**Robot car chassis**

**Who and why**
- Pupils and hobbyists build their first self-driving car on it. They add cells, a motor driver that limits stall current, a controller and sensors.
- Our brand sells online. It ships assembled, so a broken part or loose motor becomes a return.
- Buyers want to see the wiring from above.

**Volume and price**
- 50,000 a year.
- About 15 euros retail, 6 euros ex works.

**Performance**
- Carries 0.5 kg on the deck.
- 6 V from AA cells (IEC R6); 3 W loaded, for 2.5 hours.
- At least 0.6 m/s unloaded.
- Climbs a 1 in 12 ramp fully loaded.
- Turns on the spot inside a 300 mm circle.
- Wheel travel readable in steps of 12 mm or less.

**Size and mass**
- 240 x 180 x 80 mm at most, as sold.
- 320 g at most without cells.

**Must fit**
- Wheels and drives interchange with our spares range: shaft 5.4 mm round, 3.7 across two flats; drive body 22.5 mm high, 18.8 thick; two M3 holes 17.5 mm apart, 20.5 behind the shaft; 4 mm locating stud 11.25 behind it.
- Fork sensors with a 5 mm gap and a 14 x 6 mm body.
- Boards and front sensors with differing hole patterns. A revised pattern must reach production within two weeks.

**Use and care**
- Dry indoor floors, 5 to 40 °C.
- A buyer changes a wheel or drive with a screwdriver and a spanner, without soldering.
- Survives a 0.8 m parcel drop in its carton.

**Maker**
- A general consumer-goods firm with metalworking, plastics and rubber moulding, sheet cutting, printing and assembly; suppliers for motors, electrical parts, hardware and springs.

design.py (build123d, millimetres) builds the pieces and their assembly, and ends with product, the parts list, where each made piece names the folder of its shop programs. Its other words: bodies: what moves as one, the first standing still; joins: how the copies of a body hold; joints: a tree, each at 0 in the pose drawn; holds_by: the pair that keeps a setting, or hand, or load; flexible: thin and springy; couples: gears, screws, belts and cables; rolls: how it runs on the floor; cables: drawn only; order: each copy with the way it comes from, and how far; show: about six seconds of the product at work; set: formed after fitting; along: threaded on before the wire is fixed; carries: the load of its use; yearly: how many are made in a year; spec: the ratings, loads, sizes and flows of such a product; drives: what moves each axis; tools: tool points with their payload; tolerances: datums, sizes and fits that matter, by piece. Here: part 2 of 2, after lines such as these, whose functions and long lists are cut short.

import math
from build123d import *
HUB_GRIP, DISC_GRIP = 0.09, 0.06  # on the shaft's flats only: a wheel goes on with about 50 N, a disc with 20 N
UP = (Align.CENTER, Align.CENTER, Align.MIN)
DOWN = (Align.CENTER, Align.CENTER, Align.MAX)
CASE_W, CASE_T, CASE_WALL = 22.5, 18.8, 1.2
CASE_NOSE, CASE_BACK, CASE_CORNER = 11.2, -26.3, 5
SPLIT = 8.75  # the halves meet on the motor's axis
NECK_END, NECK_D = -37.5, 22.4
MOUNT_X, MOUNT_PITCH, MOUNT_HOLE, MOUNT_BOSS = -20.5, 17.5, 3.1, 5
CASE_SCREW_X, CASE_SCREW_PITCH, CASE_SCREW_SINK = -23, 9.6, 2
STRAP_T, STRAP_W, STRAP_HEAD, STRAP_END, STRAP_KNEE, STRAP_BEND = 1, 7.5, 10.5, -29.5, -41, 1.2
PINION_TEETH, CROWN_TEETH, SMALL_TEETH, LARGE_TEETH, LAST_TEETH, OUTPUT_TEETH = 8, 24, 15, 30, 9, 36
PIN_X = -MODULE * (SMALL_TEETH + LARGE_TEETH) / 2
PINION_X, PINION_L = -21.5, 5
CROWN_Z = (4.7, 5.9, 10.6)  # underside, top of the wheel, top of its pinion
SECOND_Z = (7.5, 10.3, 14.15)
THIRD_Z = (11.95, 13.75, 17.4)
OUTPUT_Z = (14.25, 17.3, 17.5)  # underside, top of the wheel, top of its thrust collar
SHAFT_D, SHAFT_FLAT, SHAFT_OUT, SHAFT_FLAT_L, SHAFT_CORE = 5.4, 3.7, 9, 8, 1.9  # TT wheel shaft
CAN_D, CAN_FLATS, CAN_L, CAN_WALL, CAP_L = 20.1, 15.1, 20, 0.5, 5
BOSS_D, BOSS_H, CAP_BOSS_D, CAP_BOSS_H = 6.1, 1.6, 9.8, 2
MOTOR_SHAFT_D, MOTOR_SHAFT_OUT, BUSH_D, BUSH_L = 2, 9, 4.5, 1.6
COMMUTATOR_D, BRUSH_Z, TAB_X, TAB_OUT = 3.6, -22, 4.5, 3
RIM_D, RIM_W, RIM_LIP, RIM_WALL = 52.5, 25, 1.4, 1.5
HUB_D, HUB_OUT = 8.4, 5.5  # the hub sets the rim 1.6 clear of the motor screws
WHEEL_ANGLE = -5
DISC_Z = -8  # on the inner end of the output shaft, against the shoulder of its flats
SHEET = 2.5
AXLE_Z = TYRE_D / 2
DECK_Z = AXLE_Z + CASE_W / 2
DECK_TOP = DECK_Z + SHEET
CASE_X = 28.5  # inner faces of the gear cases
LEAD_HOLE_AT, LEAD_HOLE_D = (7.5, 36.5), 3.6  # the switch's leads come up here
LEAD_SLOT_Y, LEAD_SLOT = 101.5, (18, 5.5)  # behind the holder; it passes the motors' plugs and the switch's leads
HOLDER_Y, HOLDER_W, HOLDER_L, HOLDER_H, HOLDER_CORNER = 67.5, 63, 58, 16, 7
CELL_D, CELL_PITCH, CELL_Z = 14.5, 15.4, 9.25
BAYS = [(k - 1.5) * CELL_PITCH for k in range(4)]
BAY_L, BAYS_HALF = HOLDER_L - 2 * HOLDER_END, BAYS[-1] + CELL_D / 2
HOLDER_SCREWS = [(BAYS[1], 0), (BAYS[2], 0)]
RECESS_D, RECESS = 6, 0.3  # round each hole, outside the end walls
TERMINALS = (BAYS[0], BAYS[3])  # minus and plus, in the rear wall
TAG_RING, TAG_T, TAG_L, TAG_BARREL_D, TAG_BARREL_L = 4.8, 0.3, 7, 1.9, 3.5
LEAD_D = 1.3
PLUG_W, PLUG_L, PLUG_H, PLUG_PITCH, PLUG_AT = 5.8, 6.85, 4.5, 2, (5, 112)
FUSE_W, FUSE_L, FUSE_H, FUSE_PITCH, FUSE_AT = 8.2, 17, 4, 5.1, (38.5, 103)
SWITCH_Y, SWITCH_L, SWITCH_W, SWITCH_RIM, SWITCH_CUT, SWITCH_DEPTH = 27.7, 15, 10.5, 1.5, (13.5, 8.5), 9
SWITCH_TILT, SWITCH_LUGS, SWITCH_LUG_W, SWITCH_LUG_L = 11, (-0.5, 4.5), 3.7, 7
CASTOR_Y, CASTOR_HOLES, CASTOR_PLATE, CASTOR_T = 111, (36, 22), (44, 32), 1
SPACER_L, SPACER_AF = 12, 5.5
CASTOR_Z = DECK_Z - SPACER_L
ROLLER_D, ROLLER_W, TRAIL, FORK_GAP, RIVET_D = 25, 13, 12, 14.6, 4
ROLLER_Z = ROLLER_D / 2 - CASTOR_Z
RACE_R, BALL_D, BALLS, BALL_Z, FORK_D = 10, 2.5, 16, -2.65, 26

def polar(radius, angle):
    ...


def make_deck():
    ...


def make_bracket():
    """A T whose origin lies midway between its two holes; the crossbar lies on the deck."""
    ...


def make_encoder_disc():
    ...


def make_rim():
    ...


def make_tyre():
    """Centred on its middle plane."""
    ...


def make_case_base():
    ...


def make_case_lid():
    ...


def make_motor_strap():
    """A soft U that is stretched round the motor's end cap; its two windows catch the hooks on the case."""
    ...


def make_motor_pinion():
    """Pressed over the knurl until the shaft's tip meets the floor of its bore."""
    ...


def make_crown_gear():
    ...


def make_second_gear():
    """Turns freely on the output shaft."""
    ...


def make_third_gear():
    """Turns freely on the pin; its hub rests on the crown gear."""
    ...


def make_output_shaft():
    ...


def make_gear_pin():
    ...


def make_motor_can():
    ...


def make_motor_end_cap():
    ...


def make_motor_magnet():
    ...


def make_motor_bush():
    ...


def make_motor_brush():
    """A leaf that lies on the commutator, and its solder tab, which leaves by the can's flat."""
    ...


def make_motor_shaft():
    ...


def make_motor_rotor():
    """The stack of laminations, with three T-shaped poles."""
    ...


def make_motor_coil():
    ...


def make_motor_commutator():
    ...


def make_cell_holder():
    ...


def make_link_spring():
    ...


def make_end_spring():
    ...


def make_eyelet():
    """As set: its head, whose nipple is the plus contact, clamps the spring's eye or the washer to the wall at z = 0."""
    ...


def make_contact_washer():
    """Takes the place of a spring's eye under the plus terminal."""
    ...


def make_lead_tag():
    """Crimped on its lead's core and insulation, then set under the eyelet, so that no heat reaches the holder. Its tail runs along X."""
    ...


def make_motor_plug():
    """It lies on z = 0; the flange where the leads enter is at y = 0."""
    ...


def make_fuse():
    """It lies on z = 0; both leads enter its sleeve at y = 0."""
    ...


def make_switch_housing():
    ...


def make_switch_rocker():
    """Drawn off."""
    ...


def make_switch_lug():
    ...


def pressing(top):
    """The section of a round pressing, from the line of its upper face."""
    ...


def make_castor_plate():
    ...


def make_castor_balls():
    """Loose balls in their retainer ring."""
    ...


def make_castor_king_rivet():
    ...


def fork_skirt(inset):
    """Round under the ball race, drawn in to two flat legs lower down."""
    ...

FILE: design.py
def make_castor_fork():
    race = BALL_Z - BALL_D / 2
    with BuildPart() as fork:
        add(fork_skirt(0))
        add(fork_skirt(CASTOR_T), mode=Mode.SUBTRACT)
        with BuildSketch(Plane.YZ):  # the legs as seen from the side
            Polygon((-FORK_D, race), (-FORK_D, race - 3.5), (-8, race - 3.5), (TRAIL - 2.2, ROLLER_Z - 2.7), (TRAIL + 3.5, ROLLER_Z), (TRAIL + 1.5, race), align=None)
            with Locations((TRAIL, ROLLER_Z)):
                Circle(3.6)
        extrude(amount=FORK_D, both=True, mode=Mode.INTERSECT)
        with Locations((0, TRAIL, race - 1.5)):  # opening for the roller
            Box(FORK_GAP, ROLLER_D, ROLLER_D, align=DOWN, mode=Mode.SUBTRACT)
        revolve(pressing([(RIVET_D / 2 + 0.1, -3), (5, -3), (7.5, race + 0.5), (RACE_R - 0.7, race), (RACE_R + 0.7, race), (RACE_R + 2, race + 0.5), (FORK_D / 2 - 0.3, race)]), Axis.Z)
        with Locations(Plane((0, TRAIL, ROLLER_Z), z_dir=(1, 0, 0))):
            Cylinder(RIVET_D / 2, FORK_D, mode=Mode.SUBTRACT)
    return fork.part


def make_castor_axle():
    out = FORK_GAP / 2 + CASTOR_T
    with BuildPart() as axle:
        with BuildSketch(Plane.XZ):
            Polygon((0, 0), (RIVET_D / 2, 0), (RIVET_D / 2, out), (3, out), (2.6, out + 0.9), (1.4, out + 0.9), (1.2, out), (0, out), align=None)
        revolve(axis=Axis.Z)
        mirror(about=Plane.XY)
    return axle.part


def make_castor_roller():
    with BuildPart() as roller:
        Cylinder(ROLLER_D / 2, ROLLER_W)
        fillet(roller.edges().filter_by(GeomType.CIRCLE), 2.5)
        with Locations((0, 0, ROLLER_W / 2), (0, 0, -ROLLER_W / 2)):
            Cylinder(ROLLER_D / 2 - 3.2, 3, mode=Mode.SUBTRACT)
        Cylinder(RIVET_D, FORK_GAP - 0.4)
        Hole(RIVET_D / 2 + 0.1)
    return roller.part


# ---- Fasteners

def make_spacer():
    with BuildPart() as spacer:
        Cylinder(0.59 * SPACER_AF, SPACER_L, align=UP)
        chamfer(spacer.edges().filter_by(GeomType.CIRCLE), 0.08 * SPACER_AF)
        with BuildSketch():
            RegularPolygon(SPACER_AF / 2, 6, major_radius=False, rotation=30)
        extrude(amount=SPACER_L, mode=Mode.INTERSECT)
        Hole(1.5)
    return spacer.part


def pan_screw(d, length, head_d, head_h, point):
    with BuildPart() as screw:
        with BuildSketch(Plane.XZ):
            with BuildLine():
                Polyline((0.29 * head_d, head_h), (0, head_h), (0, -length), (point / 2, -length), (d / 2, d - point - length), (d / 2, 0), (head_d / 2, 0), (head_d / 2, 0.45 * head_h))
                TangentArc((head_d / 2, 0.45 * head_h), (0.29 * head_d, head_h), tangent=(0, 1))
            make_face()
        revolve(axis=Axis.Z)
        with BuildSketch(Plane.XY.offset(head_h)):  # cross recess
            Rectangle(0.52 * head_d, 0.13 * head_d)
            Rectangle(0.13 * head_d, 0.52 * head_d)
        extrude(amount=-0.6 * head_h, mode=Mode.SUBTRACT)
    return screw.part


def make_motor_screw():
    return pan_screw(3, 30, 5.6, 2.4, 2.5)


def make_castor_screw():
    return pan_screw(3, 6, 5.6, 2.4, 2.5)


def make_case_screw():
    return pan_screw(2.2, 13, 4.2, 1.8, 0.4)


def make_holder_screw():
    with BuildPart() as screw:
        with BuildSketch(Plane.XZ):
            Polygon((0, -8), (1.2, -8), (1.5, -7.7), (1.5, -1.86), (3.36, 0), (0, 0), align=None)
        revolve(axis=Axis.Z)
        with BuildSketch():
            RegularPolygon(1, 6, major_radius=False)
        extrude(amount=-1.2, mode=Mode.SUBTRACT)
    return screw.part


def make_nut():
    with BuildPart() as nut:
        Cylinder(3.2, 2.4, align=UP)
        chamfer(nut.edges().filter_by(GeomType.CIRCLE), 0.4)
        with BuildSketch():
            RegularPolygon(2.75, 6, major_radius=False)
        extrude(amount=2.4, mode=Mode.INTERSECT)
        Hole(1.5)
    return nut.part


# ---- Places. Copy 1 of each drive part is on the car's right (-X), copy 2 on its left.

SIDES = {"right": -1, "left": 1}
CASES = [Plane((s * CASE_X, 0, AXLE_Z), (0, -1, 0), (s, 0, 0)).location for s in SIDES.values()]
MOTORS = [case * Plane((CASE_BACK, 0, SPLIT), (0, 1, 0), (1, 0, 0)).location for case in CASES]
LAST_RATIO, SPUR_RATIO, CROWN_RATIO = -OUTPUT_TEETH / LAST_TEETH, -LARGE_TEETH / SMALL_TEETH, CROWN_TEETH / PINION_TEETH
THIRD_ANGLE = WHEEL_ANGLE * LAST_RATIO
SECOND_ANGLE = THIRD_ANGLE * SPUR_RATIO
CROWN_ANGLE = SECOND_ANGLE * SPUR_RATIO
SHAFTS = [case * Rot(0, 0, WHEEL_ANGLE) for case in CASES]
ROTORS = [motor * Rot(0, 0, -CROWN_ANGLE * CROWN_RATIO) for motor in MOTORS]
RIM_Z = CASE_T + SHAFT_OUT - SHAFT_FLAT_L + HUB_OUT
MOUNTS = [case * Pos(MOUNT_X, -s * y, 0) for case, s in zip(CASES, SIDES.values()) for y in (-MOUNT_PITCH / 2, MOUNT_PITCH / 2)]
HOLDER = Pos(0, HOLDER_Y, DECK_TOP)
TAGS = [HOLDER * Plane((x, HOLDER_L / 2 - RECESS - TAG_T, CELL_Z), (1, 0, 0), (0, 1, 0)).location for x in TERMINALS]
PLUGS = [Pos(s * PLUG_AT[0], PLUG_AT[1], DECK_TOP) for s in SIDES.values()]
SWITCH = Plane((0, SWITCH_Y, DECK_Z), (0, -1, 0), (0, 0, -1)).location
CASTOR = Pos(0, CASTOR_Y, CASTOR_Z)
ROLLER = CASTOR * Pos(0, TRAIL, ROLLER_Z) * Rot(0, 90, 0)
POSTS = [CASTOR * hole for hole in GridLocations(*CASTOR_HOLES, 2, 2).locations]
HANK = Pos(22, 68.5, DECK_TOP + HOLDER_H + 1) * Rot(0, 0, -35) * Rot(28, 0, 0)


def contact(bay, end):
    """On the inside of the holder's front (-1) or rear (1) wall, with X toward the next lower bay."""
    return HOLDER * Plane((BAYS[bay], end * BAY_L / 2, CELL_Z), (-1, 0, 0), (0, -end, 0)).location


def spot(place, x=0, y=0, z=0):
    return [round(v, 3) for v in (place * Pos(x, y, z)).position]


def lead(colour, points):
    """A 26 AWG wire on the frame, which runs smoothly through these points."""
    path = [Vector(*p) for p in points]
    ways = [((b - p).normalized() if b != p else Vector()) + ((p - a).normalized() if a != p else Vector()) for a, p, b in zip(path[:1] + path, path, path[1:] + path[-1:])]
    return {"d": LEAD_D, "finish": f"{colour} plastic", "through": [["frame", list(p), list(w.normalized())] for p, w in zip(path, ways)]}


def hank(outer, inner, rise):
    """A supply lead wound in two turns, as sold. Its end is free: it is lifted off and unwound before the cells go in."""
    turns = [(outer + (inner - outer) * abs(math.sin(k * math.pi / 22)), math.radians(190) - k * math.pi / 4, rise - 0.16 * k) for k in range(4, 23)]
    return [spot(HANK, *polar(radius, angle), height) for radius, angle, height in turns]


def motor_lead(n, up):
    """From the upper (1) or lower (-1) tab of motor n, across the can under the strap, which takes any pull, and along the deck's underside to the plug."""
    s, flat = list(SIDES.values())[n], -(CAN_FLATS + LEAD_D) / 2
    z = (STRAP_KNEE + NECK_END) / 2 - CASE_BACK + up * (LEAD_D + 0.1) / 2
    bend, tab = (z - BRUSH_Z) / 2, 1 - CAN_FLATS / 2 - TAB_OUT
    tuck = [(TAB_X + bend * math.sin(k * math.pi / 4), tab + (flat - tab) * k / 4, z - bend - bend * math.cos(k * math.pi / 4)) for k in range(5)]
    tuck += [(0, flat, z), (-TAB_X, flat, z), (-7.8, flat - 1.8, z - 0.8), (-9, flat - 5.5, z - 3.5)]
    lane, way = s * (PLUG_AT[0] + up * PLUG_PITCH / 2), s * (LANE_X + up * LEAD_D * 0.6)
    rise = [(s * 19, 53, AXLE_Z - 3), (way + s, 61, UNDER - 3.5)] if up > 0 else []
    return [*[spot(MOTORS[n], -s * up * x, y, z) for x, y, z in tuck], *rise, (way, HOLDER_Y, UNDER - 0.3), (way, 78, UNDER), (lane, LEAD_SLOT_Y - 10, UNDER - 0.5),
            (lane, LEAD_SLOT_Y - 4, UNDER - 0.5), (lane, LEAD_SLOT_Y, DECK_Z + SHEET / 2), (lane, LEAD_SLOT_Y + 4, DECK_TOP + PLUG_PITCH - 0.3),
            *[(lane, PLUG_AT[1] + y, DECK_TOP + PLUG_PITCH) for y in (-1, 2)]]


def switch_lead(k):
    """From lug k down through the deck, back between the holder's nuts, and up through the slot behind the holder."""
    x, (hole_x, hole_y), lug_y = (2 * k - 1) * LEAD_D * 0.6, LEAD_HOLE_AT, SWITCH_Y - SWITCH_LUGS[k]
    return [(0, lug_y + 0.3, LUG_Z), (3.5 + x, lug_y + 2.3, LUG_Z - 0.5), (hole_x + x - 0.7, hole_y - 2, DECK_TOP + 5.5), (hole_x + x, hole_y, DECK_TOP + 0.5), (hole_x + x, hole_y + 0.2, DECK_Z),
            (hole_x + x - 0.5, hole_y + 2, UNDER - 2.2), (hole_x + x - 1.5, hole_y + 6.5, UNDER - 2.7), (x + 2.5, 54, UNDER), (x, HOLDER_Y - 4, UNDER), (x, 85, UNDER),
            (x, LEAD_SLOT_Y - 6, UNDER - 1.5), (x, LEAD_SLOT_Y - 1.5, UNDER - 0.3), (x, LEAD_SLOT_Y + 0.3, DECK_TOP)]


def barrel(tag):
    """A lead's way out of a tag."""
    return [spot(tag, x, 0, (TAG_BARREL_D + 0.1) / 2) for x in (TAG_L - TAG_BARREL_L + 0.5, TAG_L + 1.5)]


def fuse_lead(side, *way):
    """A lead's points in and before the fuse's sleeve, each given by its depth and its rise."""
    return [(FUSE_AT[0] + side * FUSE_PITCH / 2, FUSE_AT[1] + y, DECK_TOP + FUSE_H / 2 + rise) for y, rise in way]


if __name__ == "__main__":
    deck, bracket, disc, rim, tyre = make_deck(), make_bracket(), make_encoder_disc(), make_rim(), make_tyre()
    base, lid, strap, pin = make_case_base(), make_case_lid(), make_motor_strap(), make_gear_pin()
    pinion, crown, second, third, output = make_motor_pinion(), make_crown_gear(), make_second_gear(), make_third_gear(), make_output_shaft()
    can, cap, magnet, bush, brush = make_motor_can(), make_motor_end_cap(), make_motor_magnet(), make_motor_bush(), make_motor_brush()
    motor_shaft, rotor, coil, commutator = make_motor_shaft(), make_motor_rotor(), make_motor_coil(), make_motor_commutator()
    link_spring, eyelet, lug, spacer, nut = make_link_spring(), make_eyelet(), make_switch_lug(), make_spacer(), make_nut()
    motor_screw, castor_screw, case_screw, holder_screw = make_motor_screw(), make_castor_screw(), make_case_screw(), make_holder_screw()
    tag, plug, flip = make_lead_tag(), make_motor_plug(), Rot(180, 0, 0)
    assembly = Compound(children=[
        Pos(0, 0, DECK_Z) * deck,  # Deck-1
        *[Plane((s * x, -MOUNT_X, AXLE_Z), (0, s, 0), (s, 0, 0)).location * bracket for s in SIDES.values() for x in (CASE_X - SHEET, CASE_X + CASE_T)],  # Bracket
        *[case * base for case in CASES],  # Case base
        *[case * lid for case in CASES],  # Case lid
        *[case * Pos(CASE_SCREW_X, s * CASE_SCREW_PITCH / 2, CASE_SCREW_SINK) * flip * case_screw for case in CASES for s in (-1, 1)],  # Case screw
        *[case * strap for case in CASES],  # Motor strap
        *[case * Pos(PIN_X, 0, CASE_WALL) * pin for case in CASES],  # Gear pin
        *[place * Pos(0, 0, PINION_X - CASE_BACK) * pinion for place in ROTORS],  # Motor pinion
        *[case * Pos(PIN_X, 0, 0) * Rot(0, 0, CROWN_ANGLE) * crown for case in CASES],  # Crown gear
        *[case * Rot(0, 0, SECOND_ANGLE) * second for case in CASES],  # Second gear
        *[case * Pos(PIN_X, 0, 0) * Rot(0, 0, THIRD_ANGLE) * third for case in CASES],  # Third gear
        *[place * output for place in SHAFTS],  # Output shaft
        *[place * can for place in MOTORS],  # Motor can
        *[place * cap for place in MOTORS],  # Motor end cap
        *[place * Rot(0, 0, a) * magnet for place in MOTORS for a in (0, 180)],  # Motor magnet
        *[place * Pos(0, 0, z) * bush for place in MOTORS for z in (BOSS_H - CAN_WALL - BUSH_L, -CAN_L - CAP_L)],  # Motor bush
        *[place * Pos(0, 0, BRUSH_Z) * Rot(0, a, 0) * brush for place in MOTORS for a in (0, 180)],  # Motor brush
        *[place * motor_shaft for place in ROTORS],  # Motor shaft
        *[place * rotor for place in ROTORS],  # Motor rotor
        *[place * Rot(0, 0, a) * coil for place in ROTORS for a in (0, 120, 240)],  # Motor coil
        *[place * commutator for place in ROTORS],  # Motor commutator
        *[place * Pos(0, 0, CASE_T + SHEET) * motor_screw for place in MOUNTS],  # Motor screw
        *[place * Pos(0, 0, -SHEET) * flip * nut for place in MOUNTS],  # Nut
        *[place * Pos(0, 0, DISC_Z) * disc for place in SHAFTS],  # Encoder disc
        *[place * Pos(0, 0, RIM_Z) * rim for place in SHAFTS],  # Rim
        *[place * Pos(0, 0, RIM_Z + RIM_W / 2) * tyre for place in SHAFTS],  # Tyre
        HOLDER * make_cell_holder(),  # Cell holder-1
        *[contact(bay, end) * link_spring for bay, end in ((1, -1), (2, 1), (3, -1))],  # Link spring
        contact(0, 1) * make_end_spring(),  # End spring-1
        *[contact(bay, end) * eyelet for bay, end in ((0, -1), (1, 1), (2, -1), (0, 1), (3, 1))],  # Eyelet
        contact(3, 1) * Pos(0, 0, 0.05) * make_contact_washer(),  # Contact washer-1
        *[place * tag for place in TAGS],  # Lead tag
        *[place * plug for place in PLUGS],  # Motor plug
        Pos(*FUSE_AT, DECK_TOP) * make_fuse(),  # Fuse-1
        *[HOLDER * Pos(x, y, CELL_Z - CELL_D / 2 - 0.04) * holder_screw for x, y in HOLDER_SCREWS],  # Holder screw
        *[HOLDER * Pos(x, y, -SHEET) * flip * nut for x, y in HOLDER_SCREWS],  # Nut
        SWITCH * make_switch_housing(),  # Switch housing-1
        SWITCH * make_switch_rocker(),  # Switch rocker-1
        *[SWITCH * Pos(x, 0, -SWITCH_DEPTH) * lug for x in SWITCH_LUGS],  # Switch lug
        *[post * spacer for post in POSTS],  # Spacer
        *[post * Pos(0, 0, SPACER_L + SHEET) * castor_screw for post in POSTS],  # Castor screw
        *[post * Pos(0, 0, -CASTOR_T) * flip * castor_screw for post in POSTS],  # Castor screw
        CASTOR * make_castor_plate(),  # Castor plate-1
        CASTOR * make_castor_balls(),  # Castor balls-1
        CASTOR * make_castor_king_rivet(),  # Castor king rivet-1
        CASTOR * make_castor_fork(),  # Castor fork-1
        ROLLER * make_castor_axle(),  # Castor axle-1
        ROLLER * make_castor_roller(),  # Castor roller-1
    ])

MOTOR = "small brushed DC motor 130, 3-6 V, 9600 rpm, 1 A stalled, knurled shaft"
ROCKER = "rectangular rocker switch 15 x 10.5, 1-pole, 3 A, for a 2.5 mm panel"
SWIVEL = "swivel castor 25 x 13, top plate 44 x 32, 10 kg"
MOTOR_FIXED = {"Motor can": 1, "Motor end cap": 1, "Motor magnet": 2, "Motor bush": 2, "Motor brush": 2}
MOTOR_TURNING = {"Motor shaft": 1, "Motor rotor": 1, "Motor coil": 3, "Motor commutator": 1}
ABOVE, BELOW = [0, 0, 1], [0, 0, -1]


def copies(counts, n):
    """The copies that belong to drive n, given how many of each piece one drive has."""
    return [f"{name}-{(n - 1) * count + k + 1}" for name, count in counts.items() for k in range(count)]


def put(names, way=None, travel=None):
    return {"put": names.split(", ") if isinstance(names, str) else names} | ({"from": way, "travel": travel} if way else {})


bodies, joins, joints, couples, drives, gearmotor_steps, mounting_steps, wheel_steps = {"frame": ["Deck-1"]}, [], [], [], [], [], [], []
for n, (side, s) in enumerate(SIDES.items(), 1):
    case, out, inward, rear = CASES[n - 1], [s, 0, 0], [-s, 0, 0], [0, 1, 0]
    wheel, third, second, crown, rotor = [f"{side} {name}" for name in ("wheel", "third gear", "second gear", "crown gear", "rotor")]
    bodies |= {wheel: copies({"Output shaft": 1, "Rim": 1, "Tyre": 1, "Encoder disc": 1}, n), third: [f"Third gear-{n}"], second: [f"Second gear-{n}"],
               crown: [f"Crown gear-{n}"], rotor: copies(MOTOR_TURNING | {"Motor pinion": 1}, n)}
    joins += [[f"Rim-{n}", f"Output shaft-{n}", "press"], [f"Encoder disc-{n}", f"Output shaft-{n}", "press"],
              [f"Motor pinion-{n}", f"Motor shaft-{n}", "press"],
              [f"Motor strap-{n}", f"Case base-{n}", "snap"], [f"Motor strap-{n}", f"Case lid-{n}", "snap"]]
    joints += [{"name": name, "type": "hinge", "on": "frame", "moves": name, "at": spot(case, x, 0, z), "axis": [1, 0, 0]}
               for name, x, z in ((wheel, 0, OUTPUT_Z[0]), (third, PIN_X, THIRD_Z[1]), (second, 0, SECOND_Z[1]), (crown, PIN_X, CROWN_Z[1]))]
    joints.append({"name": rotor, "type": "hinge", "on": "frame", "moves": rotor, "at": spot(MOTORS[n - 1]), "axis": [0, s, 0]})
    couples += [{"follows": third, "drive": wheel, "ratio": LAST_RATIO, "between": [f"Third gear-{n}", f"Output shaft-{n}"]},
                {"follows": second, "drive": third, "ratio": SPUR_RATIO, "between": [f"Second gear-{n}", f"Third gear-{n}"]},
                {"follows": crown, "drive": second, "ratio": SPUR_RATIO, "between": [f"Crown gear-{n}", f"Second gear-{n}"]},
                {"follows": rotor, "drive": crown, "ratio": CROWN_RATIO, "between": [f"Motor pinion-{n}", f"Crown gear-{n}"]}]
    # The peak is the stall torque at 6 V, the rated torque a quarter of it; the speed is that without load.
    drives.append({"joint": wheel, "by": [f"Motor can-{n}", f"Motor rotor-{n}"], "rated": 0.02, "peak": 0.08, "speed": 1200, "brake": False})
    # Each motor gets its leads before it goes into the case, and the strap is hooked on over them.
    gearmotor_steps += [
        {"group": f"{side} motor", "steps": [put(copies(MOTOR_FIXED | MOTOR_TURNING, n)), put(f"Motor pinion-{n}", [0, -1, 0], 10)]},
        {"group": f"{side} gearmotor", "steps": [
            put(f"Case base-{n}"), put(f"Gear pin-{n}", out, 20), put(f"Crown gear-{n}", out, 20), put(f"@{side} motor", out, 25),
            put(f"Second gear-{n}", out, 20), put(f"Third gear-{n}", out, 20), put(f"Output shaft-{n}", out, 35), put(f"Case lid-{n}", out, 25),
            put(copies({"Case screw": 2}, n), inward, 20), put(f"Motor strap-{n}", rear, 30), put(f"Encoder disc-{n}", inward, 10)]},
        {"group": f"{side} road wheel", "steps": [put(f"Rim-{n}"), put(f"Tyre-{n}", out, 30)]}]
    # The deck lies upside down on the bench: the brackets stand on their crossbars and the gearmotor lies on the deck.
    # The lower screw ties them together; then a spanner holds the upper nut while its screw is driven.
    inner, outer = copies({"Bracket": 2}, n)
    mounting_steps += [put(inner, ABOVE, 35), put(f"@{side} gearmotor", BELOW, 35), put(outer, out, 10),
                       put(f"Motor screw-{2 * n - 1}", out, 35), put(f"Nut-{2 * n - 1}", inward, 8),
                       {"put": [f"Nut-{2 * n}"], "path": [[0, 0, -8], [-15 * s, 0, 0]]}, put(f"Motor screw-{2 * n}", out, 35)]
    wheel_steps.append(put(f"@{side} road wheel", out, 15))

CASTOR_FIXED, CASTOR_FORK = ["Castor plate-1", "Castor balls-1", "Castor king rivet-1"], ["Castor fork-1", "Castor axle-1"]
CONTACTS = ["Link spring-1", "Link spring-2", "Link spring-3", "End spring-1", "Contact washer-1"]
EYE_Z, REAR_Y, LUG_Z, UNDER, LANE_X = DECK_TOP + CELL_Z, HOLDER_Y + HOLDER_L / 2, DECK_Z + SWITCH_DEPTH + 4, DECK_Z - 1, 13.5

product = {
    "name": "Two-wheel robot car chassis",
    "yearly": 50000,
    "pieces": {
        "Deck": {"folder": "deck", "material": "acrylic", "finish": "clear"},
        "Bracket": {"folder": "bracket", "material": "acrylic", "finish": "clear"},
        "Encoder disc": {"folder": "encoder_disc", "material": "acrylic", "finish": "black plastic"},
        "Rim": {"folder": "rim", "material": "ABS", "finish": "#f7dc05 plastic"},
        "Tyre": {"folder": "tyre", "material": "rubber NR", "finish": "black rubber"},
        "Case base": {"folder": "case_base", "material": "ABS", "finish": "#fbd40a plastic"},
        "Case lid": {"folder": "case_lid", "material": "ABS", "finish": "#fbd40a plastic"},
        "Motor strap": {"folder": "motor_strap", "material": "TPU", "finish": "clear", "flexible": True},
        "Motor pinion": {"folder": "motor_pinion", "material": "acetal (POM)", "finish": "white plastic"},
        "Crown gear": {"folder": "crown_gear", "material": "acetal (POM)", "finish": "white plastic"},
        "Second gear": {"folder": "second_gear", "material": "PA6", "finish": "white plastic"},
        "Third gear": {"folder": "third_gear", "material": "PA6", "finish": "white plastic"},
        "Output shaft": {"folder": "output_shaft", "material": "acetal (POM)", "finish": "white plastic"},
        "Cell holder": {"folder": "cell_holder", "material": "PP", "finish": "black plastic"},
        "Gear pin": {"bought": "ISO2338 2x18", "finish": "steel"},
        "Case screw": {"bought": "TAPPING 2.2x13", "finish": "zinc steel"},
        "Motor screw": {"bought": "ISO7045 M3x30", "finish": "zinc steel"},
        "Castor screw": {"bought": "ISO7045 M3x6", "finish": "zinc steel"},
        "Holder screw": {"bought": "ISO10642 M3x8", "finish": "zinc steel"},
        "Nut": {"bought": "ISO4032 M3", "finish": "zinc steel"},
        "Spacer": {"bought": "hexagon standoff M3 x 12, female-female, 5.5 across flats, brass", "material": "brass", "finish": "brass", "grams": 2.1,
                   "threads": [{"male": False, "d": 3, "pitch": 0.5, "from": [0, 0, z], "to": [0, 0, SPACER_L / 2]} for z in (0, SPACER_L)]},
        "Motor can": {"bought": MOTOR, "material": "steel", "finish": "zinc steel", "grams": 5.5},
        "Motor end cap": {"bought": MOTOR, "material": "nylon", "finish": "black plastic", "grams": 1},
        "Motor magnet": {"bought": MOTOR, "material": "ferrite", "finish": "dark grey", "grams": 2.3},
        "Motor bush": {"bought": MOTOR, "material": "sintered bronze", "finish": "bronze", "grams": 0.13},
        "Motor brush": {"bought": MOTOR, "material": "phosphor bronze", "finish": "copper", "grams": 0.06},
        "Motor shaft": {"bought": MOTOR, "material": "steel", "finish": "steel", "grams": 0.9},
        "Motor rotor": {"bought": MOTOR, "material": "electrical steel", "finish": "steel", "grams": 3.8},
        "Motor coil": {"bought": MOTOR, "material": "copper", "finish": "copper", "grams": 0.6},
        "Motor commutator": {"bought": MOTOR, "material": "copper", "finish": "copper", "grams": 0.2},
        "Link spring": {"bought": "AA contact spring with link, 0.5 wire, nickel plated", "material": "spring steel", "finish": "nickel", "grams": 0.16, "flexible": True},
        "End spring": {"bought": "AA contact spring with eye, 0.5 wire, nickel plated", "material": "spring steel", "finish": "nickel", "grams": 0.14, "flexible": True},
        "Eyelet": {"bought": "contact eyelet 2.5 x 3, brass", "material": "brass", "finish": "brass", "grams": 0.12, "set": True},
        "Contact washer": {"bought": "ISO7089 M2.5", "finish": "brass"},
        "Lead tag": {"bought": "crimp ring tag M2.5 for 26 AWG, open barrel with insulation grip", "material": "brass", "finish": "tinned", "grams": 0.08},
        "Motor plug": {"bought": "JST PH plug, 2 ways, 2 mm pitch, keyed, 2 A", "material": "pa66", "finish": "white plastic", "grams": 0.15},
        "Fuse": {"bought": "resettable fuse (PPTC), radial, holds 1.1 A, trips at 2.2 A, 30 V, in heat-shrink sleeve", "material": "PP", "finish": "black plastic", "grams": 0.8},
        "Switch housing": {"bought": ROCKER, "material": "pa66", "finish": "black plastic", "grams": 1.1},
        "Switch rocker": {"bought": ROCKER, "material": "pa66", "finish": "black plastic", "grams": 0.4},
        "Switch lug": {"bought": ROCKER, "material": "brass", "finish": "nickel", "grams": 0.2},
        "Castor plate": {"bought": SWIVEL, "material": "zinc steel", "finish": "zinc steel", "grams": 10.5},
        "Castor balls": {"bought": SWIVEL, "material": "steel", "finish": "steel", "grams": 1.1},
        "Castor king rivet": {"bought": SWIVEL, "material": "zinc steel", "finish": "zinc steel", "grams": 0.8},
        "Castor fork": {"bought": SWIVEL, "material": "zinc steel", "finish": "zinc steel", "grams": 8.5},
        "Castor axle": {"bought": SWIVEL, "material": "zinc steel", "finish": "zinc steel", "grams": 1.9},
        "Castor roller": {"bought": SWIVEL, "material": "PP", "finish": "white plastic", "grams": 4.9},
    },
    "bodies": bodies | {"castor fork": CASTOR_FORK, "castor roller": ["Castor roller-1"], "rocker": ["Switch rocker-1"]},
    "joins": joins + [[f"Eyelet-{k}", "Cell holder-1", "stake"] for k in range(1, 6)]
    + [[f"Eyelet-{k}", contact_piece, "stake"] for k, contact_piece in enumerate(CONTACTS, 1)]
    + [["Eyelet-4", "Lead tag-1", "stake"], ["Eyelet-5", "Lead tag-2", "stake"], ["Switch housing-1", "Deck-1", "snap"]]
    + [[f"Motor plug-{k}", "Deck-1", "rests"] for k in (1, 2)] + [["Fuse-1", "Deck-1", "rests"]],
    "joints": joints + [
        {"name": "castor swivel", "type": "hinge", "on": "frame", "moves": "castor fork", "at": spot(CASTOR, z=BALL_Z), "axis": ABOVE},
        {"name": "castor roller", "type": "hinge", "on": "castor fork", "moves": "castor roller", "at": spot(ROLLER), "axis": [1, 0, 0]},
        {"name": "switch", "type": "hinge", "on": "frame", "moves": "rocker", "at": spot(SWITCH, z=SWITCH_RIM / 2), "axis": [-1, 0, 0], "range": [0, 2 * SWITCH_TILT],
         "holds_by": ["Switch rocker-1", "Switch housing-1"]}],  # by the switch's own over-centre spring
    "couples": couples,
    "drives": drives,
    "tools": [{"on": "Deck-1", "at": [0, LEAD_HOLE_AT[1], DECK_TOP], "payload_kg": 0.5}],  # the middle of the user's cells and boards
    "carries": [{"on": ["Deck-1"], "newtons": 5}],
    "rolls": {"along": [0, -1, 0], "wheels": [["right wheel", "Tyre-1"], ["left wheel", "Tyre-2"], ["castor roller", "Castor roller-1"]]},
    # One rail: 6 V from the user's four AA cells, 0.4 A on the level and 2 A with both motors stalled; all leads are 26 AWG.
    # Plus: tag of the left bay, red lead, resettable fuse, red lead, free tinned end. Minus: tag of the right bay, black lead, 3 A switch (the only stop), black lead, free tinned end.
    # Right and left motor, each 0.16 A free and 1 A stalled: a red lead from the lower tab and a black one from the upper tab to a plug of its own.
    # The motors lie half a turn apart, so red to plus drives both the same way.
    # The controller is left out, as the kit is sold: the user's dual H-bridge takes the two free ends and the two plugs,
    # drives each wheel either way and limits the stall current. There is no board, sensor or brake.
    "cables": [
        lead("red", [*barrel(TAGS[1]), (34.8, REAR_Y + 1.1, EYE_Z - 1.1), (35.9, REAR_Y + 2.7, EYE_Z - 4.2), *fuse_lead(-1, (-1.4, 0.55), (0.2, 0), (2.5, 0))]),
        lead("red", [*fuse_lead(1, (2.5, 0), (-1, 0), (-4.7, 1.35)), (36.3, REAR_Y - 5, EYE_Z + 1), (35, 85, EYE_Z + 2.7), (33, 77, EYE_Z + 5), *hank(11.5, 9.8, 2),
                     (4, 51, EYE_Z + 5.5), (-5, 47, EYE_Z + 5.5), (-10.5, 47.5, EYE_Z + 4.5), (-13, 53, EYE_Z + 4.5), (-13.5, 61, EYE_Z + 4)]),
        lead("black", [*switch_lead(0), (-2.5, LEAD_SLOT_Y - 0.3, EYE_Z - 4), (-8, REAR_Y + 2, EYE_Z - 0.5), *barrel(TAGS[0])[::-1]]),
        lead("black", [*switch_lead(1), (4, LEAD_SLOT_Y - 0.3, EYE_Z - 4.5), (14, REAR_Y + 2, EYE_Z - 4), (29, REAR_Y + 1.7, EYE_Z - 3), (34, REAR_Y - 0.5, EYE_Z - 2),
                       (35.3, REAR_Y - 5, EYE_Z - 1), (34, 85, EYE_Z + 1), (32.5, 77, EYE_Z + 3.6), *hank(10, 8.2, 1.5),
                       (4, 52.5, EYE_Z + 5.5), (-4.5, 48.5, EYE_Z + 5), (-9.5, 49, EYE_Z + 4.5), (-11.5, 54, EYE_Z + 4.5), (-11.5, 62, EYE_Z + 4.5)]),
        *[lead(colour, motor_lead(n, up)) for n in (0, 1) for colour, up in (("red", -1), ("black", 1))],
    ],
    # The pinion's bore and the wheel's flats are held as close as moulding allows. Friction alone keeps the wheel on, as on all TT shafts.
    "tolerances": {"Motor pinion": {"features": [{"at": [0, 0, PINION_L / 2], "size": [-0.01, 0.055]}]},
                   "Rim": {"features": [{"at": [side * (SHAFT_FLAT - HUB_GRIP) / 2, 0, 0], "place": 0.04} for side in (-1, 1)]},
                   "Output shaft": {"features": [{"at": [side * SHAFT_FLAT / 2, 0, CASE_T + SHAFT_OUT / 2], "place": 0.04} for side in (-1, 1)]}},
    "order": gearmotor_steps + [
        {"group": "holder", "steps": [put("Cell holder-1"), put(CONTACTS, ABOVE, 20), put("Lead tag-1, Lead tag-2", [0, 1, 0], 6),
                                      put("Eyelet-1, Eyelet-3", [0, 1, 0], 15), put("Eyelet-2, Eyelet-4, Eyelet-5", [0, -1, 0], 15)]},
        put("Deck-1"), *mounting_steps,
        put([f"Spacer-{k}" for k in range(1, 5)], BELOW, 15), put([f"Castor screw-{k}" for k in range(1, 5)], ABOVE, 10),
        put(CASTOR_FIXED + CASTOR_FORK + ["Castor roller-1"], BELOW, 15), put([f"Castor screw-{k}" for k in range(5, 9)], BELOW, 30),
        put("@holder", ABOVE, 20), put("Holder screw-1, Holder screw-2", ABOVE, 25), put("Nut-5, Nut-6", BELOW, 8),
        put("Switch housing-1, Switch rocker-1, Switch lug-1, Switch lug-2", BELOW, 25), put("Motor plug-1, Motor plug-2, Fuse-1", ABOVE, 10), *wheel_steps],
    "show": [{"move": {"switch": 2 * SWITCH_TILT}, "seconds": 0.5},
             {"move": {"roll": 300}, "seconds": 2},
             {"move": {"roll": 260, "castor swivel": 180}, "seconds": 0.8},
             {"move": {"roll": -40}, "seconds": 2},
             {"move": {"roll": 0, "castor swivel": 0}, "seconds": 0.8},
             {"move": {"switch": 0}, "seconds": 0.4}],
    "spec": {"grams": 275, "volts": 6, "watts": 3, "run_hours": 2.5},
}
